**Kick-off: tracked fire engine with a powered roof monitor**

Forest services, peat works and remote depots ask us for a fire engine that reaches fires where lorries sink. They order one or two at a time, each with different roof stowage, so that must change without touching the hull. Plan for 20 vehicles a year at a works cost of 450,000 euros each.

What it must do:
- Carry a crew of two, each with their own way out. The monitor is worked from inside the cab.
- Carry 2,900 l of water and at least 200 l of foam concentrate.
- Throw 40 l/s at least 45 m, as a jet or a wide fog. The monitor turns half round within 30 s and covers 150° each side of straight ahead. Ahead and abeam it works from 10° below level to 60° above.
- Mount the monitor on a DN80 PN16 flange (eight holes on a 160 mm circle), as some customers bring their own. Water lines and monitor hold 15 bar.
- Draw from open water through 125 mm claw-coupled suction hoses, carried aboard, with the pump operator standing on the ground.
- Weigh 18 t at most, fully laden, press on the ground with no more than 40 kPa, and stand 350 mm clear of it.
- Climb 30° laden, and reach 50 km/h on a road.
- Measure at most 8 m by 3.4 m, and 3.2 m high, for low-loaders and sheds.
- Work in air of 40 °C, and drive out past a fire that heats its sides.
- Run on 24 V, with an emergency stop in reach of the cab and of the pump operator.

We have our own welding, machining, sheet-metal, paint and assembly shops. Outside we can call on foundries, forges, gear cutters, rubber and plastics moulders, tube benders, spinners, joiners and electronics assemblers.

# The design

**Fifteen tonnes on peat**

Soft ground and the laden slope size everything else, so I start with weight. Water is 2.9 t; foam, fuel and crew add about 0.9 t. With a dry vehicle of 11.7 t that makes 15.5 t. I don't spend the 18 t that I'm allowed. On 30°, 15.5 t needs 76 kN plus about 11 kN of rolling drag, 87 kN in all. At 18 t it would be 101 kN, more than the drive below can pull.

Seven road wheels a side, 740 mm apart, put 4,440 mm of track on the ground. A chain 380 mm wide would press with 152 kN / (2 × 0.38 × 4.44 m²) = 45 kPa and fail. One of 540 mm gives 32 kPa. I buy it assembled. With a hull 1,890 mm wide between the tracks, the vehicle is 3,040 mm wide.

**A tank that lasts 72 seconds**

2,900 l at 40 l/s is gone in 72 s, so open water is the main supply and it sets the layout. The pump stands just inside two rear doors, with the suction inlet on its axis and the operator on the ground. Ahead of it come the water tank, the fuel tanks, a firewall, the engine, the cab, and the gearbox in the nose between front sprockets.

The pump is then far from the engine. A hydrostatic drive would turn about a quarter of its 65 kW into heat, in a bay that must already cool itself at 40 °C. I run a cardan shaft through a tunnel in the tank instead. Its 114 mm tube has about 10 mm of room all round. It would whirl at 3,500 rpm, and the pump runs at 2,700.

The tank is welded from 4 mm stainless sheet, bent and laser cut, with two baffles and a sump. It rests on rubber pads over the cross beams. Foam and fuel tanks are welded from the same folded half shell and hold about 260 l each.

**Fourteen wheels on half-width springs**

Without tracks and wheels, the springs carry about 9 kN each. Each trailing arm, 300 mm long, twists a torsion bar. Full-width bars would bring the peak stress down to about 500 MPa, but left and right bars would lie side by side, and the two hull sides would differ. I put half-width bars on one axis, anchored at the keel. The price is a 33 mm shank that sees 850 MPa of shear at 35° of twist, on the bump stop. So the bars are forged in 42CrMo4, hardened, preset and ground, with 90 mm blends into their heads. Splines of 42 and 46 teeth trim an arm in steps of 360/42 − 360/46 = 0.75°.

On the bump stop the bar's 6 kN m puts 20 kN on the wheel. The wheel overhangs, so the outer bronze bush takes 63 kN, or 16 MPa on 70 × 55 mm. A turned housing leads that into the side plate and a saddle behind it.

Arms are cut from 40 mm plate and welded to turned shafts. That saves a forging die, which serves the cost aim. Road wheels have spun aluminium discs, a rolled rim and a bonded tyre. Their bearings sit in a steel cartridge that is bolted in after welding, so weld shrinkage can't spoil the seats. Idlers use the same cartridge, bearings and cap.

**Pulling up the slope**

I buy a 220 kW diesel of 1,080 N m and a six-speed gearbox with steering unit. First gear is 4.5 : 1 and the final drives are 6 : 1. That gives 1,080 × 4.5 × 6 × 0.9 / 2 = 13.1 kN m a side. On the sprocket's 267 mm pitch radius this is 49 kN a side, 98 kN together, against the 87 kN needed.

A plain pair with the same 54 mm pinion would carry 81 kN on one mesh. A planetary stage with three planets carries 27 kN on each, inside a housing of 340 mm. The planets' pins stand in the carrier at both ends. Twelve M12 bolts of class 10.9 hold the ring's 10.9 kN m by friction: 12 × 60 kN × 0.12 × 0.157 m = 13.6 kN m. At full pull the cover's 130 mm spigot must also bear on the side plate. The gear couplings to the gearbox take 2.5 kN m against 2.2 kN m. Both sums halve the engine's torque. In a turn with one track braked the other can take more, up to its grip; bolts, gears and couplings have to be worked out for that before release. Gears are hobbed or broached, and the drive housing is ductile iron.

**A jet that doesn't steer itself**

At 8 bar water leaves at 40 m/s, so 40 l/s pushes back with 1,600 N. I bend the gooseneck so that the jet's line crosses both the slew and the elevation axis. The recoil then turns neither, and the motors fight only weight and friction. At the elevation axis that is roughly 30 N m of weight.

Both axes use one swivel design, which halves the patterns and fixtures. A 10 N m gear motor drives a single-start worm and a 44-tooth bronze wheel: 10 × 44 × 0.45 = 198 N m, at 60/44 rpm, or 8° a second. The worm locks itself, so there is no separate brake. The slew bearings are 54 mm apart. Raised 26°, the jet has its longest lever, 403 mm from the lower one. The upper one then sees 1,600 × 403/54 = 11.9 kN, or 14.9 kN if the pump's full 10 bar reach the nozzle, against 20.4 kN static. Below, the riser bends with about 50 MPa above its three gussets at 8 bar.

The nozzle's ring gap of π × 71 × 5.5 = 1,230 mm² would pass 49 l/s without losses, and about 40 l/s with a usual coefficient of 0.8. A screw actuator slides the pattern sleeve. It gives 2,500 N against 1,600 N of water, and half as much again if the sleeve cocks: 2,400 N. That margin is thin, and gone above 8.3 bar. At the pump's full 10 bar the sleeve can take 3,000 N, so a stronger actuator must go in.

Elbows and swivel housings are aluminium castings, machined on their flanges and seats. Spigots are turned from stainless steel.

**Hull, heat and wiring**

The hull is S355 plate, 4 to 10 mm thick, laser cut and welded over box beams. It needs no large tools. The rear doors are pressed pans of one outline, so one form serves left and right. All roof stowage between the rails stands on bolted decks, and a customer's layout changes a deck, not the hull.

A drench pipe with three nozzles on each fender wets the sloping sides. Two hydraulic fans draw air in through the engine hatch and out through 0.38 m² of deck slots.

The harness runs along the upper walls, through grommets in both bulkheads. The monitor's cables leave the roof through glands and hang in a slack loop. A pin and stop blocks end each axis's travel, so neither motor nor hand crank can wind them up.

I weld and paint the hull first, then fit the running gear, mostly from outside. The gearbox goes in through the nose, and the final drives come on from the sides, bolted from within. Engine, tanks and pump follow through the roof; the water tank passes its opening with 10 mm a side. Then come the cab, the decks and the monitor, built on the bench. For service the decks unbolt, and a torsion bar draws out through its arm once the wheel is off.

**Against the brief**

- Crew: a roof hatch over each seat opens from inside, and the joystick is on the dash before the right seat. Whether a firefighter in full kit gets out through 520 × 410 mm isn't shown; it has to be tried, and the hatch enlarged if need be.
- Water and foam: met, 2,900 l and about 260 l.
- 40 l/s and 45 m: to be tested; I estimate 55 m.
- Monitor travel: met, 22 s for half a turn, 165° each side, −15° to +75°, with the cab hatches shut. Missed with one open, as whoever climbs out of it can stand in the jet. Before release an open hatch must shut the monitor valve. The switch at each hatch and the valve's closing time have to be worked out; whether it can shut before a head is out, yet without a pressure surge, is to be tested. Over the tail the rear rail stops the jet at about 6° down. The pump operator stands behind that rail, so past 135° to either side the monitor's controller holds the jet level or higher, and stops the slew until it is. At the rear plate that sector reaches 3.2 m to each side of the middle, the vehicle 1.5 m, and a level jet passes 2.6 m above the ground. Until both axes have found their home switches, the controller keeps the monitor valve shut. It can't hold the hand cranks, so it must also shut the valve when the motors' encoders show one turning the jet below level in that sector. Fog spreads below the jet's line; how hard it strikes the operator is to be tested.
- Flange: met. 15 bar: to be tested; the pipe couplings are rated at 16 bar.
- Suction: met, with two 2.5 m hoses on the roof.
- Laden mass: met at an estimated 15.5 t, to be weighed.
- Ground pressure and clearance: met, 32 kPa on average and 400 mm.
- 30° slope: not shown. The 98 kN leave out the fans' 10 kW, and the 87 kN rest on an estimated mass. The pull has to be worked out from the engine's net torque, with a lower first gear if it falls short; grip is to be tested.
- 50 km/h: to be tested. At 590 rpm the sprockets give 59 km/h.
- Size: met, 7.22 × 3.04 m and 2.74 m high with the monitor level, 3.10 m with it fully raised.
- 40 °C air and a fire alongside: to be tested.
- 24 V and emergency stops: met, one stop in the middle of the dash, reached by leaning forward, and one in the right rear doorway.
- Roof stowage: met by the bolted decks, and on the slopes by screwed bars. Holders welded to the hull couldn't change so easily, so the ladder and hand tools sit on bars 60 mm wide, with the holders welded to these. Every hull has the same ten tapped holes in each slope. Two M8 screws hold a bar, and a short screw shuts each spare hole.
- Cost: not costed yet; parts and hours have to be summed against the 450,000 euros. Plate arms, one swivel design, shared wheel bearings, one door form and bought power units serve it.

Three changes due before release aren't in the model yet: the monitor valve's shut-off by an open hatch, that by a hand crank, and the stronger sleeve actuator.

The weak spots are the life of the torsion bars at 850 MPa, the sleeve actuator's margin, and the tank's place behind the middle of the tracks, so that trim changes as it empties. The bars' life has to be worked out and proved on a rig, and the wheel loads worked out with the tank full and empty.

design.py (build123d, millimetres) builds the pieces and their assembly, and ends with product, the parts list, where each made piece names the folder of its shop programs. Its other words: bodies: what moves as one, the first standing still; joins: how the copies of a body hold; joints: a tree, each at 0 in the pose drawn; stops: copies that meet at the end of a range; loops: pins that close a linkage; couples: gears, screws, belts and cables; rolls: how it runs on the floor; springs: their two ends; cables: drawn only; order: each copy with the way it comes from, and how far; show: about six seconds of the product at work; along: threaded on before the wire is fixed; carries: the load of its use; yearly: how many are made in a year; spec: the ratings, loads, sizes and flows of such a product; drives: what moves each axis; tools: tool points with their payload. Part 1 of 6:

FILE: design.py
"""X to the right, y forward from the rear plate, z up."""
import math
from contextlib import contextmanager

from build123d import *


# Hull
HALF, SIDE_T = 945, 10  # outer face and thickness of the lower sides
INNER = HALF - SIDE_T
PLATE_T, REAR_T, FENDER_T, BULKHEAD_T, SHEET_T = 8, 10, 6, 4, 3
BELLY_Z, STERN_Z, FENDER_Z, ROOF_Z = 400, 490, 1270, 1760
BILGE_Z, SIDE_TOP, CEILING_Z, DECK_Z = BELLY_Z + PLATE_T, FENDER_Z - FENDER_T, ROOF_Z - PLATE_T, ROOF_Z + PLATE_T
FENDER_X, FENDER_L, SLOPE_X, ROOF_X = 1505, 2230, 1290, 920
SLOPE_W, SLOPE_L = math.hypot(SLOPE_X - ROOF_X, CEILING_Z - FENDER_Z), 2020
BELLY_Y, BELLY_L, BELLY_PLATES = 300, 1250, 5  # plates as long as the laser's table is wide
BOW_Y = BELLY_Y + BELLY_PLATES * BELLY_L
SIDE_SEAMS = (2450, 4670)
BROW_Y, COWL_Y, NOSE = 5750, 6050, (7080, 1040)
GLACIS_L, SCREEN_H = math.dist((COWL_Y, FENDER_Z), NOSE), math.hypot(COWL_Y - BROW_Y, CEILING_Z - FENDER_Z)
CHIN = (NOSE[0] - PLATE_T * (FENDER_Z - NOSE[1]) / GLACIS_L, NOSE[1] - PLATE_T * (NOSE[0] - COWL_Y) / GLACIS_L)
BULKHEAD_YS, HARNESS_X, HARNESS_Z, GROMMET_D = (3282, 4850), 780, 1712, 50  # the engine bay lies between the bulkheads
BAY_X, TANK_BAY, ENGINE_BAY, CAB_BAY = 835, (160, 2760), (3320, 4730), (4900, 5690)  # roof openings
DECK_LAP, DECK_EDGE, DECK_SEAM = 35, 17, 1460
DECK_X = BAY_X + DECK_LAP
NOSE_BAY, NOSE_BAY_AT = (1400, 780), 510
BEAM_W, BEAM_H, BEAM_WALL, PAD, PAD_T = 80, 150, 4, 60, 20
PUMP_BEAMS, TANK_BEAMS, FUEL_BEAMS, ENGINE_BEAMS, CAB_BEAMS, GEARBOX_BEAMS = (400, 700), (885, 1150, 1700, 2450, 2705), (2935, 3238), (3750, 4500), (5150, 5500, 5930), (6060, 6500)
BEAM_YS = PUMP_BEAMS + TANK_BEAMS + FUEL_BEAMS + ENGINE_BEAMS + CAB_BEAMS + GEARBOX_BEAMS
BEAM_Z = BILGE_Z + BEAM_H
BED_Z = BEAM_Z + PAD_T
LIMBER_D, LIMBER_X, LIMBERS, DRAIN_PLUG, DRAIN_AT = 25, 840, 7, 24, (150, 300)  # bilge water's way through the beams and out of each belly plate
SCREEN, SCREEN_X, SCREEN_AT, GLASS_T, GLASS_LAP, SURROUND, GLAZING_T, GLASS_BED = (620, 300), 480, 300, 12, 30, 35, 20, 6
GUARD_W, GUARD_X, GUARD_BOLTS, GUARD_BOLT_Y = 540, (FENDER_X + INNER) / 2, (-200, 0, 200), 35
REAR_FLAP, FRONT_FLAP = [(70, 0), (-45, 0), (-115, -372)], [(70, 0), (-60, 0), (-330, -370)]
HOOK_X, HOOK_Z, HOOK_T, EYE_X, EYE_Z, EYE_T = 750, 605, 30, 430, 1705, 20
BOW_HOOK_X, BOW_GUSSET_L = 840, 400
STERN_STUDS = [(-690, 1690), (-555, 1700), (-340, 1670), (240, 1670), (-810, 630), (-660, 645), (-550, 635), (690, 640), (-905, 715), (905, 715)]
CLEAT_L, STERN_CLEATS = 90, [(900, 1565, 0), (930, 1025, 90)]  # x, z, angle

# Doors and hatches
DOOR, DOOR_X, DOOR_Z, DOOR_REST = (800, 780, 130), 450, 1112, 560  # width, height, corner radius
HATCH, HATCH_X, HATCH_Y, HATCH_OPEN = (490, 600, 235), 520, 5325, 110
ENGINE_HATCH, ENGINE_HATCH_AT, ENGINE_HINGES, ENGINE_LATCH, AIR_SLOT, AIR_SLOT_PITCH = (640, 1160, 60), (-470, 4140), 360, (-200, 0), 48, 60
PAN_T, PAN_TOP, PAN_EDGE, GASKET_T, SQUEEZE, SILL = 4, 45, 24, 8, 3, 40
HINGE_OUT, HINGE_PIN, HINGE_EYE, STRAP_T, LUG_T, SWING = 25, 16, 22, 20, 12, 110
STRAP_PLAY = 1  # each side of a strap, for rolled plate, welded lugs and paint
HINGE_W = STRAP_T + 2 * (STRAP_PLAY + LUG_T)
DOOR_HINGES, HATCH_HINGES, DOOR_LATCH, HATCH_LATCH = 198, 70, (-275, 200), (-125, 0)
LATCH_BOSS, LATCH_TOP, LATCH_FLATS, HANDLE_D, HANDLE_Z, WAVE_H = 32, 55, 12, 14, 68, 1.5
TONGUE_W, TONGUE_RAMP, GRIP_AT, GRIP_L = 60, (4, 20), -55, 60  # the ramp's drop and angle
CATCH = (10, -30)  # a pin through lugs and heel holds the door open
HANDLE = [(14, 0, 0), (-65, 0, 0), (-125, 55, 0)]

# Running gear
TRACK_X, TRACK_W, PITCH, LINKS = 1250, 540, 111, 124
EYE_R, GROUSER, HORN_X = 21, 44, 71
WHEEL_D, WHEEL_W, TYRE_T, RIM_T, DISC_T, IDLER_D = 670, 140, 25, 8, 5, 510
WHEEL_Z = GROUSER + EYE_R + WHEEL_D / 2
WHEEL_YS = [1050 + 740 * k for k in range(7)]
ARM, ARM_DROP, BUMP, REBOUND, ARM_X, ARM_T, ARM_R = 300, 16, 20, 15, 1046, 40, 60
PIVOT_YS = [y + ARM * math.cos(math.radians(ARM_DROP)) for y in WHEEL_YS]
PIVOT_Z = WHEEL_Z + ARM * math.sin(math.radians(ARM_DROP))
HOUSING_X, HOUSING_L, HOUSING_D, BUSH_D, JOURNAL, BUSH_LIP = 865, 168.5, 110, 80, 70, 12
PIVOT_SEAL, ARM_WASHER_T, CRANK_WASHER_T = (15, 8), 5.25, 5.75  # DIN 3760 seal: outside less bore, width; LS 7095 and LS 80105 thrust washers
COLLAR_D, NIPPLE_X, KEEL_X = 140, 963, 35
SHAFT_SPIGOT, AXLE_SPIGOT, PEG_SPIGOT, WELD_GAP, SADDLE_X = 66, 60, 44, 0.3, 880
SADDLE_REACH, RIB_TOE, RIB_KNEE = 70, 60, (70, 15, 780)  # the rib's height at the keel; its knee's width at foot and tip, and the tip's z
RIB_BACK = PIVOT_YS[2] - TANK_BEAMS[-1] - BEAM_W / 2  # a rib stands so far behind each arm's housing; at the third station it is a beam
ANCHOR_SPLINE, ARM_SPLINE = (1, 42), (1, 46)  # module, teeth; a tooth on at one end of a bar and a tooth back at the other trims the arm by 0.75 degrees
ANCHOR_END_D, ARM_END_D, BROACH_STOCK, BAR_BLEND, RUN_OUT = 44, 48, 3.5, 90, 8  # the bar's forged ends, and the radius that leads them into its shank
ANCHOR_D, ANCHOR_L, BAR_D, BAR_L, BAR_HEAD, CAP_BOLTS = 80, 110, 33, 1085.6, 55, [(0, -47), (0, 47)]
HUB_D, HUB_L, HUB_SEAT, HUB_PCD, CARTRIDGE_D, CARTRIDGE_FLANGE = 170, 150, 38, 148, 126, 10
TIGHT = 0.04  # a steel or iron bore's interference on a pressed bearing ring
WHEEL_BEARING = (60, 110, 23.75, 22, 19)  # ISO 355 30212: bore, outside, T, B, C
RIM_R = WHEEL_D / 2 - TYRE_T - SHEET_T  # the tyre keeps its thickness over the wear rings
DISC = [(HUB_D / 2 + 0.2, 0), (120, 0), (150, 18), (RIM_R - RIM_T - 0.5, 32)]
WEAR_RING = [(WHEEL_D / 2 - 55, 0), (RIM_R + 0.1, 0), (RIM_R + 0.1, 17)]  # its inner face
PEG_D, PEG_BASE, STRUT_X, STRUT_W = 35, 52, 1000, 40
DAMPER_ARM, DAMPER_TOP, STOP_ARM, STOP_T = 200, (-615, 630), 110, 30  # the top eye stays under the track's slack top run when the wheels hang
IDLER_PIVOT, THROW, CRANK_LEVER, TENSIONER_END = (280, 510), 80, 125, (620, 615)  # so does the tensioner's
IDLER_HOUSING_X, IDLER_HOUSING_L, IDLER_HOUSING_D, CRANK_BUSH_D, CRANK_JOURNAL = 725, 382.5, 130, 90, 80  # the track pulls the idler with 99 kN at most
CRANK_X, CRANK_R, CRANK_SPIGOT, IDLER_SPIGOT, ANCHOR_PEG_D, IDLER_SADDLE_X = 1120, 100, 74, 66, 64, 745
TENSIONER_X = CRANK_X - ARM_X + STRUT_X
SPROCKET, SPROCKET_TEETH, RING_X, RING_T = (6280, 580), 15, 115, 20
SPROCKET_R = PITCH / 2 / math.sin(math.pi / SPROCKET_TEETH)

# Final drive, measured outward from the hull's side
MODULE, SUN, PLANET, ANNULUS, GEAR_FROM, GEAR_TO, BACKLASH = 3, 18, 36, 90, 32, 92, 0.15
SPLINE, BIG_SPLINE = (1, 42), (3, 28)  # module, teeth
FIRST_GEAR, OIL_PLUG, OIL_PLUG_Z = 4.5, 14, 117
DRIVE_D, DRIVE_PILOT, DRIVE_PCD, DRIVE_BOLTS, HULL_PILOT = 340, 290, 314, 12, 130
COVER_T, RING_TO, FLANGE_TO, NECK_TO, WEB_FROM, WEB_TO = 20, 104, 130, 263, 270, 350
DRIVE_BEARING, DRIVE_SEATS, SUN_BEARING = (100, 180, 37, 34, 29), (165, 205), (45, 85, 19)  # ISO 355 30220; 6209
PLANET_R, PLANET_PIN, PLANET_BORE, PIN_SEATS = MODULE * (SUN + PLANET) / 2, 50, 62, (52, 40)
CARRIER_D, PLANET_ROOM, SUN_ROOM, CHEEK_T, CHEEK_TO, DISC_FROM, DISC_TO = 236, 118, 66, 15, GEAR_FROM - 1.2, GEAR_TO + 1.2, 118
COVER_FROM, COVER_FLOOR, COUPLING_X = -22, 12, 600
SUN_END, SUN_SPLINE, DRUM_D, DRUM_BORE, DRUM_PILOT, DRUM_PCD, DRUM_BOLTS, END_PCD = -125, 55, 286, 224, 238, 262, 10, 46

# Power plant and cab
CRANK_Z, ENGINE_Y, MOUNT_X, MOUNT_H, FOOT_T = 900, (3340, 4710), 330, 50, 10
GEARBOX_IN, GEARBOX_X, GEARBOX_FEET, PROPELLER_D = 5990, 520, 380, 76
CARDAN_PCD, CARDAN_PILOT, CARDAN_T = 101.5, 75, 10  # DIN 120 flange to ISO 7646, eight M10
FAN_PUMP, TAIL_PIPE, FUEL_GROMMET = (230, 110, 60), (-330, ENGINE_Y[0] + 130, 1820), (0, 850)
RADIATOR_X, DUCT_W, DUCT_MOUTH, BATTERY_X, BATTERY_YS, BATTERY, POLE_Y, STUD_L = 680, 190, 440, -680, (3870, 4400), (240, 500, 230), 200, 265
RADIATOR_L, RADIATOR_STAY_XS, RADIATOR_STAY_Z, RADIATOR_STAY_T, RADIATOR_THREAD_L = 1150, (790, INNER - PAD / 2), 1220, 5, 24  # a stay's bolts: in the radiator, in a pad on the side plate
FLOOR_Y, FLOOR_T, SEAT_X, SEAT_Y, SEAT_H, SEAT_BOLTS = (4860, 5960), 8, HATCH_X, 5200, 165, (360, 360)
FLOOR_Z = BEAM_Z + FLOOR_T
LEVER_XS, LEVER_Y, LEVER_PULL, LEVER_L = (-SEAT_X - 205, -SEAT_X + 205), 5630, 25, 480  # the driver's legs pass between the levers
PEDAL_Y, PEDALS_W, AIR_X, AIR_Y, TUNNEL_X, TUNNEL_Y, TUNNEL_L = 5860, 340, 835, 5290, 230, 4862, 574
CONTROLS = (-278, 600)  # where the clutch and throttle lines pass the bulkhead
DASH_Y, DASH_Z = 5900, 1160
DASH_UNITS = {"Instrument panel": (-SEAT_X, 380), "Joystick console": (400, 200), "Gear selector": (-170, 100), "Stop station": (0, 68)}  # x, width
WALL_UNITS = {"Fuse panel": (-560, 1530, 220), "Master switch": (-300, 1530, 80), "Main fuses": (-300, 1410, 80), "Radio receiver": (560, 1530, 160)}  # x, z, width
CASE, CASE_Z, BOARD, BOARD_HOLES, STANDOFF = (240, 180, 60), 1500, (160, 100, 1.6), (148, 88), 10

PLUGS = {"slew": (-50, 41), "elevation": (-14, 41), "sleeve": (20, 41), "feed": (39, 41), "tank": (58, 41), "supply": (-60, -41), "joystick": (36, -41), "radio": (58, -41)}  # on the board

# Water system
PUMP_Z, INLET_D, PUMP_Y, PUMP_END, PUMP_TOP, PUMP_FEET = 675, 140, 530, 830, 1150, 150
PUMP_MOUTH, SUCTION_Y, PUMP_SIDE, OUTLET_X = 90, 240, 150, 570
TANK, TANK_Y, TANK_T, TANK_FEET, TUNNEL_D = (1650, 1750, 1040), 920, 4, (-740, -300, 300, 740), 139.7  # 2,900 l
MANHOLE, MANHOLE_D, MANHOLE_PCD, MANHOLE_RIM, MANHOLE_T, VENT_D, VENT_L = (255, 2330), 400, 450, 494, 12, 168, 100
SUMP, SUMP_AT, SUMP_PORTS, SUMP_PORT_D, SUCTION_Z = (790, 165, 140), (411, 1018), (100, 260, 420, 720), 150, 490
FILL_AT, FILL_D, FILL_Y, SENDER_AT, SENDER_L = (230, 985), 60.3, (660, 860), (400, 620), 60  # on the tank's back: x, z
CELL, CELL_EAR, CELL_DIP, FUEL_X, FOAM_AT = (830, 300, 1090), 175, 150, 495, (-570, 430)
FUEL_Y, DECK_PORT, CELL_TOP = FUEL_BEAMS[0] + CELL_EAR, 130, 5 + CELL[2] + SHEET_T
CELL_STRAP_Z, CELL_STRAP_X, CELL_PAD_Z, CELL_STAYS = 1575, CELL[0] / 2 + 40, 1640, (-55, 55)
FILLER_D, FILLER_L, FILLER_HOLE, INLET_HOLE = 70, 110, 84, 156
FOAM_D, FOAM_WALL, FOAM_BEND = 32, 2, 48  # the foam tank's dip tube
CELL_BOLTS = [y - FOAM_AT[1] for y in PUMP_BEAMS]
DN80, DN100, FLANGE_T = (88.9, 200, 160, 46), (114.3, 220, 180, 52), 20  # EN 1092-1 PN16: pipe, outside, bolt circle; EN 558 wafer length
PIPE_WALL, PIPE_BEND, FEED_Z, FEED_JOINT, SUCTION_JOINT = 4, 180, 1690, 2700, 800
DRENCH_X, DRENCH_Z, DRENCH_Y, DRENCH_JETS = 1400, 1310, (150, 5500), (2130, 3700, 5270)
DRENCH_D, DRENCH_WALL, DRENCH_LEG, DRENCH_HOLE = 26.9, 2.6, 200, 12
SEAL_GAP, TAIL_L, OVERBOARD, TANK_RIBS, DIP_D = 1.6, 45, [(875, 1000), (3450, 1000)], (-450, -165, 165, 450), 16  # flat gaskets of 2 are squeezed a fifth

# Monitor
MONITOR_Y, RISER_TOP, SLEW_Z, SLEW_CLOCK, LIFT_CLOCK, ELEVATION, HEADING = 3150, 2070, 2233, 35, 10, 10, -90
WATERWAY, ELBOW_D, ELBOW_R, ELBOW_LEG, NECK_R, LEAN, GOOSE_REACH = 60, 76, 60, 36, 75, 40, 240
PORT_D, PORT_T, PORT_PCD, PORT_PILOT, PORT_DEPTH, PILOT_L = 116, 12, 100, 76, 5.2, 2
SWIVEL_D, SWIVEL_H, SWIVEL_L, GEAR_ROOM, COVER_PCD, COVER_TOP = 146, 94, 134, 118, 132, 112
SWIVEL_BEARING, SWIVEL_SEATS, SWIVEL_SHOULDER, KEY = (80, 110, 16), (34, 88), 102, (10, 8, 22)
STOP_PIN, STOP_PIN_AT, STOP_ANGLE, STOP_BLOCKS = (10, 30), (44, 126), 15, {"slew": (250, 250), "elevation": (335, 95)}  # the pin's foot (r, z) and angle; the blocks' angles
LEAD_IN = 2 * math.tan(math.radians(30))  # a bore's flare for each mm of its lead-in
WORM_MODULE, WORM_TEETH, WORM_D, WORM_ANGLE, WORM_Y, WORM_Z, WORM_L, WHEEL_FACE = 2.5, 44, 30, 4.8, -70.2, 69, 44, 20
WORM_LEAD = math.pi * WORM_MODULE / math.cos(math.radians(WORM_ANGLE))
BARREL_END, BARREL_BOSS, MOTOR_PCD, WORM_SEAT, WORM_SQUARE, WORM_ENDS = 74, 78, 67, 57, 12, (-91, 103)
WORM_HUB_D, WORM_ROOT, WORM_ROOM, WORM_SQUARE_L, WORM_BEARING = 89, 24, 37, 14, (20, 42, 12)  # 6004
BARREL_L, NOZZLE_THREAD, THREAD_L, NOZZLE_L, NOZZLE_D, SPIDER_T = 144, 72, 25, 177, 84, 15
SLEEVE_AT, STROKE, ACTUATOR_UP, LUG_AT, BRACKET_T, JET_GAP = 56, 30, 76, 122, 12, 5.5
MOUTH_D, MOUTH_FLARE = 71, 5  # the nozzle's mouth flares out under the baffle
MOTOR_L, GLANDS, LAMP_GLAND = 168, [(-150, MONITOR_Y + y) for y in (-160, 50, 100)], (1150, 80)

# Roof and slope equipment
RAIL_X, RAIL_Y, RAIL_Z, RAIL, POST_D, POSTS, REAR_POST_X = 895, (90, 3090), 2240, 25, 21.3, 6, 445
BOX_X, BOX_Y, BOX_L, BOX_EAVES, BOX_RIDGE, BOX_BOLTS = 405, 950, 900, 358, 398, (100, 800)
LID_X, LID_SKIRT, LID_PIN, LID_EYE, LID_HINGES, LID_HASP = BOX_X + 2, 40, (18, 6), 12, (-390, 390), -150  # the pins lie so far off the wall and under the skirt
HOSE_XS, HOSE_Y, HOSE_L, HOSE_D, HOSE_Z, CLAW_D = (558, 754), 65, 2500, 145, 1858, 175
HOSE_MID, CLAW_L, TRAY_YS, TRAY_BOLTS, DIVIDER_BOLTS = sum(HOSE_XS) / 2, 70, (1250, 2150), [(0, -135), (0, 135)], [(0, -82), (0, 82)]
SADDLE_YS = (HOSE_Y + CLAW_L + PLATE_T / 2, *TRAY_YS, HOSE_Y + HOSE_L - CLAW_L - PLATE_T / 2)  # the outer two bear on the couplings
CAGE, CAGE_AT, CAGE_TUBE, CAGE_BOLTS, PORTABLE_BOLTS = (350, 700, 420), (-640, 2250), 26.9, (250, 780), (220, 560)
WORK_LAMP_Y, BEACON_AT, SEARCHLIGHT_AT, HEADLAMP_AT, LAMP_POST, LAMP_STUD = 690, (290, 4960), (875, 4815), (1275, 6500), 140, 16
LAMP_POST_D, LAMP_HOLE, LAMP_LEAD_Z = 48.3, 12, 40
LADDER_Y, LADDER_L, LADDER_UP, LADDER_W, STILE, RUNG_D, RUNGS, LADDER_RESTS = 300, 3900, 170, 260, (25, 60), 25, 13, (1200, 2100, 3900)
TOOL_D, TOOL_OUT, HOLDER_T, HOLDER_LIP = 32, 50, 15, 4
LADDER_STOP, LADDER_STOP_UP = (180, 90), 220
STOWAGE_YS, STOWAGE_BOLTS, STOWAGE_BAR = (300, 1200, 2100, 3000, 3900), (90, 470), (15, 580)  # the slopes' bars; their screws and ends, up the slope
STOWAGE_HOLES = [(y, up) for y in STOWAGE_YS for up in STOWAGE_BOLTS]  # the same on every hull

# Bent tubes: corners of their centre lines
FEED_PIPE = [(0, PUMP_Y, PUMP_TOP + DN80[3] + 5), (0, PUMP_Y, FEED_Z), (0, FEED_JOINT - 2, FEED_Z)]
RISER = [(0, FEED_JOINT + 2, FEED_Z), (0, MONITOR_Y, FEED_Z), (0, MONITOR_Y, RISER_TOP - 5)]
SUCTION_PIPE = [(PUMP_SIDE + DN100[3] + 5, SUCTION_Y, PUMP_Z), (OUTLET_X, SUCTION_Y, PUMP_Z), (OUTLET_X, SUCTION_JOINT - 2, PUMP_Z)]
DRENCH_ELBOW = [(-DRENCH_LEG, 0, 0), (0, 0, 0), (0, DRENCH_LEG, 0)]
DIP_TUBE = [(-CELL_DIP, 0, 20), (-CELL_DIP, 0, CELL[2] + 57), (-CELL_DIP, 90, CELL[2] + 57)]
FOAM_TUBE = [*DIP_TUBE[:2], (-CELL_DIP, 115, DIP_TUBE[2][2])]
CAGE_HOOP = [(-CAGE[0] / 2, 0, 0), (-CAGE[0] / 2, 0, CAGE[2]), (CAGE[0] / 2, 0, CAGE[2]), (CAGE[0] / 2, 0, 0)]
LAMP_GUARD = [(-110, 0, 0), (-110, 0, 365), (110, 0, 365), (110, 0, 0)]
GUARD_BEAD = [(-264, 350, 0), (-264, 7, 0), (264, 7, 0), (264, 350, 0)]
GRAB_HANDLE = [(-80, 0, 0), (-80, 0, 60), (80, 0, 60), (80, 0, 0)]
TAIL_ELBOW = [(0, 0, -40), (0, 0, 110), (-400, 0, 75)]

PITCHES = {3: 0.5, 4: 0.7, 5: 0.8, 6: 1, 8: 1.25, 10: 1.5, 12: 1.75, 16: 2}  # ISO 261 coarse threads
HEX_HEADS = {6: (10, 4), 8: (13, 5.3), 10: (16, 6.4), 12: (18, 7.5), 16: (24, 10)}  # ISO 4017: across flats, height
CAP_HEADS = {3: (5.5, 2.5), 4: (7, 3), 5: (8.5, 4), 6: (10, 5), 10: (16, 8)}  # ISO 4762: head, key
RIGHT, AHEAD, UP = Vector(1, 0, 0), Vector(0, 1, 0), Vector(0, 0, 1)
SIDES = {"left": -1, "right": 1}
ON_BASE = (Align.CENTER, Align.CENTER, Align.MIN)
CUT = Mode.SUBTRACT


# ---------------------------------------------------------------- places and patterns
def frame(at=(0, 0, 0), z=UP, x=None):
    return Plane(origin=at, x_dir=x, z_dir=z).location


def circle_of(pcd, count, start=0):
    return [(pcd / 2 * math.cos(a), pcd / 2 * math.sin(a)) for a in (math.radians(start + 360 * k / count) for k in range(count))]


def corners(w, h, at=(0, 0)):
    return [(at[0] + i * w / 2, at[1] + j * h / 2) for i in (-1, 1) for j in (-1, 1)]


def spaced(a, b, count):
    return [a + (b - a) * k / (count - 1) for k in range(count)]


def shifted(spots, x, y):
    return [(u + x, v + y) for u, v in spots]


def ears(width, x=0, y=0):
    """Screw holes beside a cased unit."""
    return [(x + s * (width / 2 + 16), y) for s in (-1, 1)]


def deck_bolts(y0, y1, count, ends=(0, 1)):
    rows = (y0 + DECK_EDGE, y1 - DECK_EDGE)
    return [(s * (DECK_X - DECK_EDGE), y) for s in (-1, 1) for y in spaced(y0 + 60, y1 - 60, count)] + [(x, rows[k]) for k in ends for x in (-350, 0, 350)]


DECKS = {"Pump deck": (TANK_BAY[0] - DECK_LAP, DECK_SEAM, 4, (0,)), "Tank deck": (DECK_SEAM, TANK_BAY[1] + DECK_LAP, 4, (1,)),
         "Engine deck": (ENGINE_BAY[0] - DECK_LAP, ENGINE_BAY[1] + DECK_LAP, 4), "Cab deck": (CAB_BAY[0] - DECK_LAP, CAB_BAY[1] + DECK_LAP, 3)}
NOSE_BOLTS = [(x, s * (NOSE_BAY[1] / 2 + 18)) for s in (-1, 1) for x in spaced(-660, 660, 4)] + [(s * (NOSE_BAY[0] / 2 + 18), 0) for s in (-1, 1)]
SCREEN_BOLTS = [(x, s * (SCREEN[1] / 2 + GLASS_LAP + SURROUND / 2)) for s in (-1, 1) for x in (-280, 0, 280)]
BOX_FEET = [(s * (BOX_X - 30), BOX_Y + y) for y in BOX_BOLTS for s in (-1, 1)]
AIR_BOLTS, TUNNEL_BOLTS = [(0, -345), (0, 345)], corners(2 * TUNNEL_X + 50, TUNNEL_L - 260, (0, TUNNEL_Y + TUNNEL_L / 2))
PORT_BOLTS, MOTOR_BOLTS, CARDAN_BOLTS = circle_of(PORT_PCD, 6, 30), circle_of(MOTOR_PCD, 4, 45), circle_of(CARDAN_PCD, 8, 22.5)
DRIVE_HOLES, BATTERY_STUDS = circle_of(DRIVE_PCD, DRIVE_BOLTS, 15), [spot for y in BATTERY_YS for spot in ears(BATTERY[0], 0, y)]
CRANK_SCREWS = corners(170, 100, (THROW / 2, 0))
OIL_HOLES = circle_of(190, 3, 27)  # in the carrier's cheek, beside the planets' thrust washers
HUB_BOLTS, STACK_BOLTS, PLANETS, MANHOLE_BOLTS = circle_of(HUB_PCD, 6), circle_of(DRIVE_PCD, 3), circle_of(2 * PLANET_R, 3), circle_of(MANHOLE_PCD, 8, 22.5)
STOP_AT, SENSOR_R, MAGNET_Z, ACTUATOR_BOLTS, BLOCK_BOLTS = (700, 110, 1205), 66, COVER_TOP + 10, [(-11, ACTUATOR_UP), (11, ACTUATOR_UP)], [(66, -6), (66, 6)]


# ---------------------------------------------------------------- features
def outline(*points, mode=Mode.ADD):
    turning = sum(a[0] * b[1] - b[0] * a[1] for a, b in zip(points, points[1:] + points[:1]))
    return Polygon(*(points if turning > 0 else points[::-1]), align=None, mode=mode)


def panel(x0, x1, y0, y1, r=0, mode=Mode.ADD):
    with Locations(((x0 + x1) / 2, (y0 + y1) / 2)):
        return RectangleRounded(x1 - x0, y1 - y0, r, mode=mode) if r else Rectangle(x1 - x0, y1 - y0, mode=mode)


def holes(d, spots=((0, 0),), mode=CUT):
    with Locations(*spots):
        Circle(d / 2, mode=mode)


def rod(d, a, b, mode=Mode.ADD):
    with Locations(frame(a, Vector(b) - Vector(a))):
        Cylinder(d / 2, math.dist(a, b), align=ON_BASE, mode=mode)


def block(x0, x1, y0, y1, z0, z1, r=0, mode=Mode.ADD):
    box = Solid.make_box(x1 - x0, y1 - y0, z1 - z0, Plane((x0, y0, z0)))
    add(box.fillet(r, box.edges()) if r else box, mode=mode)


def drilled(d, spots, z0, z1):
    with Locations(*[(x, y, z0) for x, y in spots]):
        Cylinder(d / 2, z1 - z0, align=ON_BASE, mode=CUT)


def tapped(d, depth, face, spots=((0, 0),)):
    """Blind tapped holes into a face: the thread, three more pitches of core hole, and the drill's point."""
    core, deep = round(d - PITCHES[d] + 0.01, 1) / 2, depth + 3 * PITCHES[d]
    with BuildSketch(Plane.XZ) as half:
        outline((0, 0), (d / 2, 0), (d / 2, -depth), (core, -depth), (core, -deep), (0, -deep - 0.6 * core))
    with Locations(*[face * Pos(x, y) for x, y in spots]):
        add(Solid.revolve(half.sketch.face(), 360, Axis.Z), mode=CUT)


def stepped(start, outside, bore=(), edge=0.6):
    """Half section of a turned piece from z = start: steps (diameter, to z) or cones (diameter, end diameter, to z), with chamfers on all square outer corners."""
    def walk(steps):
        points, z = [], start
        for step in steps:
            points += [(step[0] / 2, z), (step[-2] / 2, step[-1])]
            z = step[-1]
        return points
    ring = [Vector(p) for p in dict.fromkeys(walk(outside) + walk(bore or [(0, outside[-1][-1])])[::-1])]
    points = []
    for a, p, b in zip(ring[-1:] + ring, ring, ring[1:] + ring[:1]):
        u, v = (p - a).normalized(), (b - p).normalized()
        broken = edge and p.X and u.cross(v).Z > 0.99 and min((p - a).length, (b - p).length) > 2 * edge
        points += [p - u * edge, p + v * edge] if broken else [p]
    with BuildSketch(Plane.XZ) as half:
        outline(*[(p.X, p.Y) for p in points])
    return half.sketch


def groove(d, z0, z1):
    revolve(stepped(z0, [(d + 60, z1)], [(d, z1)], 0), Axis.Z, mode=CUT)


def folded(points, t, r, plane=Plane.XY):
    """Section of a bent sheet: t thick to the left of the line through points, with inside radius r."""
    line = [Vector(p) for p in points]
    ways = [(b - a).normalized() for a, b in zip(line, line[1:])]
    lefts = [UP.cross(w) for w in ways]
    other = [p + (m + n) * (t / (1 + m.dot(n))) for p, m, n in zip(line, lefts[:1] + lefts, lefts + lefts[-1:])]
    with BuildSketch(plane) as section:
        outline(*[(p.X, p.Y) for p in line + other[::-1]])
        for p, q, u, v in zip(line[1:], other[1:], ways, ways[1:]):
            for corner, radius in zip((p, q), (r + t, r) if u.cross(v).Z > 0 else (r, r + t)):
                fillet(section.vertices().sort_by_distance(corner)[0], radius)
    return section.sketch


def tube(d, wall, plane=Plane.XY):
    with BuildSketch(plane) as section:
        Circle(d / 2)
        if wall:
            Circle(d / 2 - wall, mode=CUT)
    return section.sketch


def box_tube(w, h, wall):
    with BuildSketch() as section:
        RectangleRounded(w, h, 2 * wall)
        RectangleRounded(w - 2 * wall, h - 2 * wall, wall, mode=CUT)
    return section.sketch


def bent(points, d, wall, radius, mode=Mode.ADD):
    """A tube or rod along straights and bends of one radius."""
    with BuildLine(mode=Mode.PRIVATE) as path:
        FilletPolyline(*points, radius=radius)
    sweep(tube(d, wall, Plane(points[0], z_dir=Vector(points[1]) - Vector(points[0]))), path.wire(), mode=mode)


def toothed(module, teeth, thin, above=1.25, below=1.25, helix=0):
    """Involute outline, 20 degrees, with a tooth on +x; it reaches so many modules above and below the pitch circle."""
    pitch = module * teeth / 2 / math.cos(math.radians(helix))
    base, tip, root = pitch * math.cos(math.radians(20)), pitch + above * module, pitch - below * module
    involute = lambda r: math.tan(math.acos(min(base / r, 1))) - math.acos(min(base / r, 1))
    half = lambda r: (math.pi / 2 - thin / module) / teeth + involute(pitch) - involute(r)
    low = max(base, pitch - module, root + 0.05 * module)
    at = lambda r, s, k: Vector(r, 0).rotate(Axis.Z, 360 * k / teeth + s * math.degrees(half(r)))
    edges = []
    for k in range(teeth):
        edges += [Edge.make_line(at(root, -1, k), at(low, -1, k)), Edge.make_three_point_arc(*(at(r, -1, k) for r in (low, pitch, tip))), Edge.make_line(at(tip, -1, k), at(tip, 1, k)),
                  Edge.make_three_point_arc(*(at(r, 1, k) for r in (tip, pitch, low))), Edge.make_line(at(low, 1, k), at(root, 1, k)), Edge.make_line(at(root, 1, k), at(root, -1, k + 1))]
    return Face(Wire(edges))


def tooth_gaps(module, teeth, thin, helix=0):
    return Face(Wire.make_circle(module * (teeth / 2 + 3)), [toothed(module, teeth, thin, helix=helix).outer_wire()])


def hobbed(module, teeth, z0, z1, thin=0.05):
    extrude(Pos(0, 0, z0) * tooth_gaps(module, teeth, thin), z1 - z0, UP, mode=CUT)


def broach_outline(module, teeth):
    """A spline's teeth are stubbed, to clear the fillets that the hob leaves on its shaft."""
    return toothed(module, teeth, -BACKLASH, 1.2, 1.1 if teeth == ANNULUS else 0.7)


def broached(module, teeth, z0, z1):
    extrude(Pos(0, 0, z0) * broach_outline(module, teeth), z1 - z0, UP, mode=CUT)


def cased(w, h, depth, hole=4.5):
    """A bought unit's case on its mounting plate."""
    block(-w / 2, w / 2, -h / 2, h / 2, 0, depth, 3)
    block(-w / 2 - 28, w / 2 + 28, -15, 15, 0, 6)
    drilled(hole, ears(w), 0, 6)


def female(d, depth, spots, face=Location(), pitch=None):
    """Tapped holes, for the list of pieces."""
    return [{"male": False, "d": d, "pitch": pitch or PITCHES[d], "from": (face * Pos(x, y)).position, "to": (face * Pos(x, y, -depth)).position} for x, y in spots]


def male(d, z0, z1, pitch=None):
    return [{"male": True, "d": d, "pitch": pitch or PITCHES[d], "from": [0, 0, z0], "to": [0, 0, z1]}]


# ---------------------------------------------------------------- the track's run
def idler_at(crank):
    return (IDLER_PIVOT[0] + THROW * math.sin(math.radians(crank)), IDLER_PIVOT[1] - THROW * math.cos(math.radians(crank)))


def track_pins(crank):
    """The pins (y, z), a pitch apart: from the front road wheel over sprocket, wheels and idler, and back along the ground."""
    def wrap(before, centre, r, after):
        touch = lambda p, s: math.atan2(p[1] - centre[1], p[0] - centre[0]) + s * math.acos(r / math.dist(p, centre))
        first = touch(before, 1)
        return [(centre[0] + r * math.cos(a), centre[1] + r * math.sin(a)) for a in spaced(first, first + (touch(after, -1) - first) % math.tau, 200)]
    reach, top = WHEEL_D / 2 + EYE_R, WHEEL_Z + WHEEL_D / 2 + EYE_R
    rise = 2 * math.atan(PITCH / 2 / reach)
    toe, heel = (WHEEL_YS[-1] + PITCH / 2, GROUSER), (WHEEL_YS[0] - PITCH / 2, GROUSER)
    ramp = (toe[0] + PITCH * math.cos(rise), GROUSER + PITCH * math.sin(rise))
    lands, leaves = (WHEEL_YS[-2] + 2 * PITCH, top), (WHEEL_YS[0] - PITCH, top)
    run = [toe, ramp, *wrap(ramp, SPROCKET, SPROCKET_R, lands), lands, leaves, *wrap(leaves, idler_at(crank), math.hypot(IDLER_D / 2 + EYE_R, PITCH / 2), heel), heel, (NOSE[0], GROUSER)]
    run = [complex(*p) for p in run]
    pins, k = run[:1], 0
    for _ in range(LINKS):
        while abs(run[k + 1] - pins[-1]) < PITCH:
            k += 1
        way = (run[k + 1] - run[k]) / abs(run[k + 1] - run[k])
        last = (pins[-1] - run[k]) / way
        pins.append(run[k] + way * (last.real + math.sqrt(PITCH ** 2 - last.imag ** 2)))
    return [(p.real, p.imag) for p in pins]


def taut_crank(tight=-60, slack=60):
    """The idler crank's angle at which the track closes."""
    for _ in range(30):
        crank = (tight + slack) / 2
        pins = track_pins(crank)
        tight, slack = (tight, crank) if pins[-1][0] > pins[0][0] else (crank, slack)
    return crank


CRANK = taut_crank()
PINS = track_pins(CRANK)


def make_belly_plate():
    with BuildPart() as belly_plate:
        with BuildSketch():
            panel(-INNER, INNER, 0, BELLY_L)
            holes(DRAIN_PLUG, [DRAIN_AT])
        extrude(amount=PLATE_T)
    return belly_plate.part


def make_stern_plate():
    with BuildPart() as stern_plate:
        with BuildSketch():
            panel(-INNER, INNER, 0, math.hypot(BELLY_Y, STERN_Z - BELLY_Z) - 2.4)
        extrude(amount=PLATE_T)
    return stern_plate.part


def make_bow_plate():
    with BuildPart() as bow_plate:
        with BuildSketch():
            panel(-INNER, INNER, 0, math.dist((BOW_Y, BILGE_Z), CHIN))
        extrude(amount=PLATE_T)
    return bow_plate.part


def make_rear_side_plate():
    with BuildPart() as rear_side_plate:
        with BuildSketch():
            outline((0, STERN_Z), (BELLY_Y, BELLY_Z), (SIDE_SEAMS[0], BELLY_Z), (SIDE_SEAMS[0], SIDE_TOP), (0, SIDE_TOP))
            holes(HOUSING_D + WELD_GAP, [(y, PIVOT_Z) for y in PIVOT_YS[:2]])
            holes(IDLER_HOUSING_D + WELD_GAP, [IDLER_PIVOT])
            holes(ANCHOR_PEG_D + WELD_GAP, [TENSIONER_END])
            holes(PEG_SPIGOT + WELD_GAP, [(PIVOT_YS[0] + DAMPER_TOP[0], DAMPER_TOP[1])])
            holes(DRENCH_D + WELD_GAP, OVERBOARD[:1])
        extrude(amount=SIDE_T)
    return rear_side_plate.part


def make_middle_side_plate():
    with BuildPart() as middle_side_plate:
        with BuildSketch():
            panel(*SIDE_SEAMS, BELLY_Z, SIDE_TOP)
            holes(HOUSING_D + WELD_GAP, [(y, PIVOT_Z) for y in PIVOT_YS[2:5]])
            holes(DRENCH_D + WELD_GAP, OVERBOARD[1:])
        extrude(amount=SIDE_T)
    return middle_side_plate.part


def make_front_side_plate():
    with BuildPart() as front_side_plate:
        with BuildSketch():
            outline((SIDE_SEAMS[1], BELLY_Z), (BOW_Y + 5, BELLY_Z), (NOSE[0] + 16, NOSE[1]), (3 * FENDER_L, SIDE_TOP), (SIDE_SEAMS[1], SIDE_TOP))
            holes(HOUSING_D + WELD_GAP, [(y, PIVOT_Z) for y in PIVOT_YS[5:]])
            holes(PEG_SPIGOT + WELD_GAP, [(PIVOT_YS[-1] + DAMPER_TOP[0], DAMPER_TOP[1])])
            holes(HULL_PILOT + WELD_GAP, [SPROCKET])
            holes(13, shifted(DRIVE_HOLES, *SPROCKET))
        extrude(amount=SIDE_T)
    return front_side_plate.part


def make_rear_plate():
    with BuildPart() as rear_plate:
        with BuildSketch():
            half = [(HALF, STERN_Z), (HALF, SIDE_TOP), (SLOPE_X + 15, SIDE_TOP), (ROOF_X + 4, ROOF_Z)]
            outline(*half, *[(-x, z) for x, z in half[::-1]])
            with Locations((-DOOR_X, DOOR_Z), (DOOR_X, DOOR_Z)):
                RectangleRounded(DOOR[0] - 2 * SILL, DOOR[1] - 2 * SILL, DOOR[2] - SILL, mode=CUT)
            holes(INLET_HOLE, [(0, PUMP_Z)])
            holes(8, STERN_STUDS)
        extrude(amount=REAR_T)
    return rear_plate.part


def make_end_fender():
    with BuildPart() as end_fender:
        with BuildSketch():
            Rectangle(FENDER_X - INNER, FENDER_L)
            holes(6, [(x, GUARD_BOLT_Y - FENDER_L / 2) for x in GUARD_BOLTS])
        extrude(amount=FENDER_T)
    return end_fender.part


def make_middle_fender():
    with BuildPart() as middle_fender:
        with BuildSketch():
            Rectangle(FENDER_X - INNER, FENDER_L)
        extrude(amount=FENDER_T)
    return middle_fender.part


def make_rear_slope_plate():
    with BuildPart() as rear_slope_plate:
        with BuildSketch():
            panel(0, SLOPE_L, 0, SLOPE_W)
            holes(8, [(y, up) for y, up in STOWAGE_HOLES if y < SLOPE_L])
            with Locations((DRENCH_Y[0], 47.5)):
                SlotOverall(42, 28, rotation=90, mode=CUT)  # the drench pipe passes aslant
        extrude(amount=PLATE_T)
    return rear_slope_plate.part


def make_middle_slope_plate():
    with BuildPart() as middle_slope_plate:
        with BuildSketch():
            panel(0, SLOPE_L, 0, SLOPE_W)
            holes(8, [(y - SLOPE_L, up) for y, up in STOWAGE_HOLES if y > SLOPE_L])
        extrude(amount=PLATE_T)
    return middle_slope_plate.part


def make_front_slope_plate():
    with BuildPart() as front_slope_plate:
        with BuildSketch():
            outline((0, 0), (COWL_Y - 2 * SLOPE_L, 0), (BROW_Y - 2 * SLOPE_L, SLOPE_W), (0, SLOPE_W))
        extrude(amount=PLATE_T)
    return front_slope_plate.part


def make_screen_plate():
    with BuildPart() as screen_plate:
        with BuildSketch():
            outline((-SLOPE_X, 0), (SLOPE_X, 0), (ROOF_X, SCREEN_H), (-ROOF_X, SCREEN_H))
            holes(16, [(s * LAMP_GLAND[0], LAMP_GLAND[1]) for s in (-1, 1)])
            with Locations((-SCREEN_X, SCREEN_AT), (SCREEN_X, SCREEN_AT)):
                RectangleRounded(*SCREEN, 40, mode=CUT)
                holes(8, SCREEN_BOLTS)
        extrude(amount=PLATE_T)
    return screen_plate.part


def make_glacis_plate():
    with BuildPart() as glacis_plate:
        with BuildSketch():
            panel(-INNER, INNER, 0, GLACIS_L)
            with Locations((0, NOSE_BAY_AT)):
                RectangleRounded(*NOSE_BAY, 30, mode=CUT)
                holes(8, NOSE_BOLTS)
        extrude(amount=PLATE_T)
    return glacis_plate.part


def hull_section():
    half = [(INNER - 0.1, BILGE_Z), (INNER - 0.1, FENDER_Z + 0.5), (SLOPE_X - 17, FENDER_Z + 0.5), (SLOPE_X - 17, FENDER_Z + 21), (ROOF_X - 0.5, CEILING_Z)]
    outline(*half, *[(-x, z) for x, z in half[::-1]])
    holes(GROMMET_D, [(-HARNESS_X, HARNESS_Z), (HARNESS_X, HARNESS_Z)])


def make_tank_bulkhead():
    with BuildPart() as tank_bulkhead:
        with BuildSketch():
            hull_section()  # the firewall between fuel tanks and engine
            holes(INLET_D, [(0, PUMP_Z)])
            holes(GROMMET_D, [FUEL_GROMMET])
        extrude(amount=BULKHEAD_T)
    return tank_bulkhead.part


def make_cab_bulkhead():
    with BuildPart() as cab_bulkhead:
        with BuildSketch():
            hull_section()
            holes(INLET_D, [(0, CRANK_Z)])
            holes(GROMMET_D, [CONTROLS])
            holes(4, [spot for x, z, w in WALL_UNITS.values() for spot in ears(w, x, z)] + ears(CASE[0], 0, CASE_Z))
        extrude(amount=BULKHEAD_T)
    return cab_bulkhead.part


def make_shaft_apron():
    with BuildPart() as shaft_apron:
        with BuildSketch():
            Circle(INLET_D / 2 + 25)  # two of them close a bulkhead's hole round its cardan shaft
            holes(PROPELLER_D + 1)
            panel(-INLET_D, 0, -INLET_D, INLET_D, mode=CUT)
        extrude(amount=BULKHEAD_T)
    return shaft_apron.part


def make_roof_end_strip():
    with BuildPart() as roof_end_strip:
        with BuildSketch():
            roof_strip(-ROOF_X, 0, TANK_BAY[0])
        extrude(amount=PLATE_T)
    return roof_end_strip.part


def make_roof_bridge():
    with BuildPart() as roof_bridge:
        with BuildSketch():
            roof_strip(-ROOF_X, TANK_BAY[1], ENGINE_BAY[0])
            panel(-46, 46, MONITOR_Y - 125, MONITOR_Y + 46, 45, CUT)  # for the riser's bend
            holes(16, GLANDS)
            holes(FILLER_HOLE, [(-FUEL_X, FUEL_Y), (FUEL_X, FUEL_Y)])
        extrude(amount=PLATE_T)
    return roof_bridge.part


def make_cab_roof_frame():
    with BuildPart() as cab_roof_frame:
        with BuildSketch():
            roof_strip(-ROOF_X, ENGINE_BAY[1], BROW_Y)
            panel(-BAY_X, BAY_X, *CAB_BAY, mode=CUT)
            holes(12, [SEARCHLIGHT_AT])
        extrude(amount=PLATE_T)
    return cab_roof_frame.part


def make_tank_bay_coaming():
    with BuildPart() as tank_bay_coaming:
        with BuildSketch():
            roof_strip(BAY_X, *TANK_BAY)
        extrude(amount=PLATE_T)
    return tank_bay_coaming.part


def make_engine_bay_coaming():
    with BuildPart() as engine_bay_coaming:
        with BuildSketch():
            roof_strip(BAY_X, *ENGINE_BAY)
        extrude(amount=PLATE_T)
    return engine_bay_coaming.part


def roof_strip(x0, y0, y1):
    """A part of the fixed roof, with the decks' tapped holes that fall in it."""
    panel(x0, ROOF_X, y0, y1)
    holes(8, [(x, y) for deck in DECKS.values() for x, y in deck_bolts(*deck) if x > x0 and y0 < y < y1])


def deck_blank(name):
    panel(-DECK_X, DECK_X, *DECKS[name][:2], 10)
    holes(9, deck_bolts(*DECKS[name]))


def make_pump_deck():
    with BuildPart() as pump_deck:
        with BuildSketch():
            deck_blank("Pump deck")
            holes(8, BOX_FEET[:2] + shifted(TRAY_BOLTS, HOSE_MID, TRAY_YS[0]))
            holes(12, [(0, WORK_LAMP_Y)])
            holes(DECK_PORT + WELD_GAP, [FOAM_AT])
        extrude(amount=PLATE_T)
    return pump_deck.part


def make_tank_deck():
    with BuildPart() as tank_deck:
        with BuildSketch():
            deck_blank("Tank deck")
            holes(8, BOX_FEET[2:] + shifted(TRAY_BOLTS, HOSE_MID, TRAY_YS[1]) + corners(*CAGE_BOLTS, CAGE_AT))
            holes(MANHOLE_RIM + 6, [MANHOLE])
        extrude(amount=PLATE_T)
    return tank_deck.part


def make_engine_deck():
    with BuildPart() as engine_deck:
        with BuildSketch():
            deck_blank("Engine deck")
            with Locations(ENGINE_HATCH_AT):
                RectangleRounded(ENGINE_HATCH[0] - 2 * SILL, ENGINE_HATCH[1] - 2 * SILL, ENGINE_HATCH[2] - SILL, mode=CUT)
            with Locations((RADIATOR_X + 30 - DUCT_MOUTH / 2, sum(ENGINE_BEAMS) / 2)), GridLocations(0, AIR_SLOT_PITCH, 1, 19):
                SlotOverall(DUCT_MOUTH - 10, AIR_SLOT, mode=CUT)  # 0.38 m2 let out 3.4 m3/s of cooling air
            holes(110, [TAIL_PIPE[:2]])
        extrude(amount=REAR_T)
    return engine_deck.part


def make_cab_deck():
    with BuildPart() as cab_deck:
        with BuildSketch():
            deck_blank("Cab deck")
            with Locations((-HATCH_X, HATCH_Y), (HATCH_X, HATCH_Y)):
                RectangleRounded(HATCH[1] - 2 * SILL, HATCH[0] - 2 * SILL, HATCH[2] - SILL, mode=CUT)
            holes(12, [BEACON_AT])
        extrude(amount=REAR_T)
    return cab_deck.part


def make_gearbox_cover():
    with BuildPart() as gearbox_cover:
        with BuildSketch():
            RectangleRounded(NOSE_BAY[0] + 2 * DECK_LAP, NOSE_BAY[1] + 2 * DECK_LAP, 50)
            holes(9, NOSE_BOLTS)
        extrude(amount=PLATE_T)
    return gearbox_cover.part


def make_grab_handle():
    with BuildPart() as grab_handle:
        bent(GRAB_HANDLE, HANDLE_D, 0, 25)
    return grab_handle.part


def make_cross_beam():
    with BuildPart() as cross_beam:
        extrude(box_tube(BEAM_W, BEAM_H, BEAM_WALL), 2 * INNER - WELD_GAP)
        low = 2 * BEAM_WALL + 0.5 + (LIMBER_D - BEAM_H) / 2
        for z in spaced(INNER - LIMBER_X, INNER + LIMBER_X, LIMBERS):
            rod(LIMBER_D, (-BEAM_W, low, z), (BEAM_W, low, z), CUT)
    return cross_beam.part


def make_bed_pad():
    with BuildPart() as bed_pad:
        with BuildSketch():
            RectangleRounded(PAD, PAD, 6)
            holes(12)
        extrude(amount=PAD_T)
    return bed_pad.part


def make_tow_hook():
    with BuildPart() as tow_hook:
        with BuildSketch():
            outline((0, -75), (60, -65), (105, -25), (110, 35), (92, 70), (72, 62), (76, 15), (28, 15), (22, 75), (0, 75))
            holes(48, [(52, 15)])
        extrude(amount=HOOK_T)
    return tow_hook.part


def make_bow_gusset():
    with BuildPart() as bow_gusset:
        ways = (Vector(COWL_Y, FENDER_Z) - Vector(NOSE), Vector(BOW_Y, BILGE_Z) - Vector(CHIN))
        with BuildSketch():
            outline(CHIN, *[tuple(Vector(CHIN) + way.normalized() * BOW_GUSSET_L)[:2] for way in ways])  # ties the glacis to the bow plate under a tow hook
        extrude(amount=PLATE_T)
    return bow_gusset.part


def make_lifting_eye():
    with BuildPart() as lifting_eye:
        with BuildSketch():
            panel(-40, 65, -45, 45, 35)
            panel(-50, 0, -50, 50, mode=CUT)
            holes(30, [(30, 0)])
        extrude(amount=EYE_T)
    return lifting_eye.part


def make_stern_cleat():
    with BuildPart() as stern_cleat:
        Box(PLATE_T, 15, CLEAT_L)
    return stern_cleat.part


def make_stop_bracket():
    with BuildPart() as stop_bracket:
        x, _, z = STOP_AT
        with BuildSketch():
            panel(x - 75, INNER, z - 40, z + 40)  # holds the stop button in the right doorway, facing the pump operator
            holes(4, ears(DASH_UNITS["Stop station"][1], x, z))
        extrude(amount=PLATE_T)
    return stop_bracket.part


def mudguard(flap):
    """Its top lies under the fender's end; z runs across the vehicle."""
    extrude(folded(flap, SHEET_T, 6), GUARD_W / 2, both=True)
    for across in GUARD_BOLTS:
        rod(6.6, (GUARD_BOLT_Y, 0, across), (GUARD_BOLT_Y, -SHEET_T, across), CUT)


def make_rear_mudguard():
    with BuildPart() as rear_mudguard:
        mudguard(REAR_FLAP)
    return rear_mudguard.part


def make_front_mudguard():
    with BuildPart() as front_mudguard:
        mudguard(FRONT_FLAP)
    return front_mudguard.part


def make_mudguard_bead():
    with BuildPart() as mudguard_bead:
        bent(GUARD_BEAD, 8, 0, 16)
    return mudguard_bead.part


def make_screen_frame():
    with BuildPart() as screen_frame:
        with BuildSketch():
            RectangleRounded(*[side + 2 * (GLASS_LAP + SURROUND) for side in SCREEN], 80)
            RectangleRounded(*SCREEN, 40, mode=CUT)
            holes(9, SCREEN_BOLTS)
        extrude(amount=FENDER_T)
    return screen_frame.part


def make_screen_surround():
    with BuildPart() as screen_surround:
        with BuildSketch():
            RectangleRounded(*[side + 2 * (GLASS_LAP + SURROUND) for side in SCREEN], 80)
            RectangleRounded(*[side + 2 * GLASS_LAP + 1 for side in SCREEN], 50, mode=CUT)
            holes(15, SCREEN_BOLTS)
        extrude(amount=GLAZING_T)
    return screen_surround.part


def make_screen_gasket():
    with BuildPart() as screen_gasket:
        with BuildSketch():
            RectangleRounded(*[side + 2 * GLASS_LAP for side in SCREEN], 50)  # closed-cell EPDM on each face of the glass, pressed from 6 to 4
            RectangleRounded(*SCREEN, 40, mode=CUT)
        extrude(amount=GLASS_BED)
    return screen_gasket.part


def make_screen_spacer():
    with BuildPart() as screen_spacer:
        extrude(tube(14, 2.5), GLAZING_T)  # takes the bolt's force past the glass
    return screen_spacer.part


def make_windscreen():
    with BuildPart() as windscreen:
        with BuildSketch():
            RectangleRounded(*[side + 2 * GLASS_LAP for side in SCREEN], 50)
        extrude(amount=GLASS_T)
    return windscreen.part

# ---------------------------------------------------------------- doors and hatches: z out of the hull, the hinge toward +x
def pan_body(size, inset, bottom):
    with BuildPart() as body:
        with BuildSketch(Plane.XY.offset(bottom)):
            RectangleRounded(size[0] - 2 * inset, size[1] - 2 * inset, size[2] - inset)
        extrude(amount=PAN_TOP - inset - bottom)
        fillet(body.edges().group_by(Axis.Z)[-1], PAN_EDGE - inset)
    return body.part


def pressed_pan(size, latch):
    add(pan_body(size, 0, GASKET_T - SQUEEZE))
    add(pan_body(size, PAN_T, 0), mode=CUT)
    drilled(LATCH_BOSS + WELD_GAP, [latch], 0, PAN_TOP)


def gasket_ring(size):
    """Closed-cell EPDM; the pan's rim presses it from 8 to 5."""
    RectangleRounded(size[0] + 4, size[1] + 4, size[2] + 2)
    RectangleRounded(size[0] - 36, size[1] - 36, size[2] - 18, mode=CUT)


def turned_by(angle, x, y):
    return tuple(Vector(x, y).rotate(Axis.Z, angle))[:2]


def make_right_door():
    with BuildPart() as right_door:
        pressed_pan(DOOR, DOOR_LATCH)
    return right_door.part


def make_left_door():
    with BuildPart() as left_door:
        pressed_pan(DOOR, DOOR_LATCH)
        mirror(about=Plane.XZ, mode=Mode.REPLACE)
    return left_door.part


def make_cab_hatch():
    with BuildPart() as cab_hatch:
        pressed_pan(HATCH, HATCH_LATCH)
    return cab_hatch.part


def make_engine_hatch():
    with BuildPart() as engine_hatch:
        with BuildSketch():
            RectangleRounded(*ENGINE_HATCH)  # over batteries, dipstick and air cleaner
            with GridLocations(0, AIR_SLOT_PITCH, 1, 18):
                SlotOverall(ENGINE_HATCH[0] - 140, AIR_SLOT, mode=CUT)  # 0.41 m2 let the cooling air in
            with Locations(ENGINE_LATCH):
                Rectangle(2 * AIR_SLOT_PITCH, 2 * AIR_SLOT_PITCH)
            holes(LATCH_BOSS + WELD_GAP, [ENGINE_LATCH])
        extrude(amount=PLATE_T)
    return engine_hatch.part


def make_door_gasket():
    with BuildPart() as door_gasket:
        with BuildSketch():
            gasket_ring(DOOR)
        extrude(amount=GASKET_T)
    return door_gasket.part


def make_hatch_gasket():
    with BuildPart() as hatch_gasket:
        with BuildSketch():
            gasket_ring(HATCH)
        extrude(amount=GASKET_T)
    return hatch_gasket.part


def make_engine_hatch_gasket():
    with BuildPart() as engine_hatch_gasket:
        with BuildSketch():
            gasket_ring(ENGINE_HATCH)
        extrude(amount=GASKET_T)
    return engine_hatch_gasket.part


def make_hinge_lug():
    with BuildPart() as hinge_lug:
        with BuildSketch():
            Circle(HINGE_EYE)
            panel(-HINGE_EYE, HINGE_EYE, -PAN_TOP, 0)
            holes(HINGE_PIN + 0.3)
            holes(8.2, [CATCH])
        extrude(amount=LUG_T)
    return hinge_lug.part


def strap_outline():
    Circle(HINGE_EYE)
    outline((0, 0), (0, HINGE_EYE), (-85, 12), (-85, 0))
    outline(*[turned_by(SWING, x, y) for x, y in ((-12, -10), (6, -PAN_TOP), (24, -PAN_TOP), (20, 0))])  # the heel meets the hull when open
    holes(HINGE_PIN + 0.5)
    holes(9, [turned_by(SWING, *CATCH)])


def make_hinge_strap():
    with BuildPart() as hinge_strap:
        with BuildSketch():
            strap_outline()
        extrude(amount=STRAP_T)
    return hinge_strap.part


def make_cranked_strap():
    with BuildPart() as cranked_strap:
        with BuildSketch():
            strap_outline()
            panel(-85, -HINGE_OUT - 5, GASKET_T - SQUEEZE + PLATE_T - PAN_TOP, 0)  # reaches down to the flat engine hatch
        extrude(amount=STRAP_T)
    return cranked_strap.part


def make_hinge_pin():
    with BuildPart() as hinge_pin:
        revolve(stepped(-5, [(24, 0), (HINGE_PIN, HINGE_W + 6)]), Axis.Z)
        groove(15.2, HINGE_W + 0.4, HINGE_W + 1.5)  # DIN 471
    return hinge_pin.part


def make_catch_pin():
    with BuildPart() as catch_pin:
        revolve(stepped(-58.5, [(8, 0), (12, 2.5), (7, 11.5)], edge=1), Axis.Z)  # its sprung ball is drawn pressed in
        with Locations(frame((0, 0, 20), AHEAD)):
            Torus(11.6, 0.9)
    return catch_pin.part


def make_latch_boss():
    with BuildPart() as latch_boss:
        revolve(stepped(0.5 - REAR_T, [(LATCH_BOSS, LATCH_TOP)], [(HINGE_PIN, LATCH_TOP)]), Axis.Z)
    return latch_boss.part


def make_latch_spindle():
    with BuildPart() as latch_spindle:
        revolve(stepped(-REAR_T - 7.5, [(HINGE_PIN - 0.1, LATCH_TOP + WAVE_H), (30, 80)]), Axis.Z)
        for y in (-LATCH_FLATS / 2 - 5, LATCH_FLATS / 2):
            block(-10, 10, y, y + 5, -REAR_T - 8, -REAR_T, mode=CUT)
        rod(HANDLE_D, (-16, 0, HANDLE_Z), (16, 0, HANDLE_Z), CUT)
        tapped(8, 17, frame((0, 0, -REAR_T - 7.5), -UP))
    return latch_spindle.part


def make_latch_handle():
    with BuildPart() as latch_handle:
        bent(HANDLE, HANDLE_D, 0, 60)
    return latch_handle.part


def make_latch_tongue():
    with BuildPart() as latch_tongue:
        with BuildSketch():
            panel(-115, TONGUE_W / 2, -TONGUE_W / 2, TONGUE_W / 2, 15)
            panel(-8.2, 8.2, -LATCH_FLATS / 2 - 0.1, LATCH_FLATS / 2 + 0.1, 1, CUT)
            holes(HANDLE_D + WELD_GAP, [(GRIP_AT, 0)])
        extrude(amount=PLATE_T)
        drop, angle = TONGUE_RAMP
        with BuildSketch(Plane.YZ):  # ramps draw the door onto its gasket
            for s in (-1, 1):
                outline((s * TONGUE_W / 2, PLATE_T - drop), (s * TONGUE_W / 2, PLATE_T), (s * (TONGUE_W / 2 - drop / math.tan(math.radians(angle))), PLATE_T))
        extrude(amount=120, both=True, mode=CUT)
    return latch_tongue.part


def make_inside_grip():
    with BuildPart() as inside_grip:
        revolve(stepped(-GRIP_L, [(22, 0), (HANDLE_D, PLATE_T - 1)], edge=1), Axis.Z)  # opens the latch from within
    return inside_grip.part


def make_port_cover():
    with BuildPart() as port_cover:
        with BuildSketch():
            Circle(70)
            holes(44, [(-125, 0)], Mode.ADD)
            outline((-27, 64), (-133, 20), (-133, -20), (-27, -64))
        extrude(amount=PLATE_T)
    return port_cover.part


def make_door_stud():
    with BuildPart() as door_stud:
        revolve(stepped(0, [(26, 8), (26, 16, 14)]), Axis.Z)
    return door_stud.part


def make_door_rest():
    with BuildPart() as door_rest:
        with BuildSketch():
            panel(-28, 28, -34, 0, 8)
            panel(-12, 12, -18, 18, 8, CUT)
        extrude(amount=STRAP_T)
    return door_rest.part


def make_drip_strip():
    with BuildPart() as drip_strip:
        Box(10, 10, 150, align=ON_BASE)
    return drip_strip.part


# ---------------------------------------------------------------- suspension and wheels: z outward
ARM_NIPPLE, CRANK_NIPPLE = frame((COLLAR_D / 2, 0, NIPPLE_X - HOUSING_X), RIGHT), frame((-IDLER_HOUSING_D / 2, 0, NIPPLE_X - IDLER_HOUSING_X), -RIGHT)
CROSS_MEMBERS = sorted([(y - BEAM_W / 2, y + BEAM_W / 2) for y in BEAM_YS] + [(y - BULKHEAD_T, y) for y in BULKHEAD_YS])
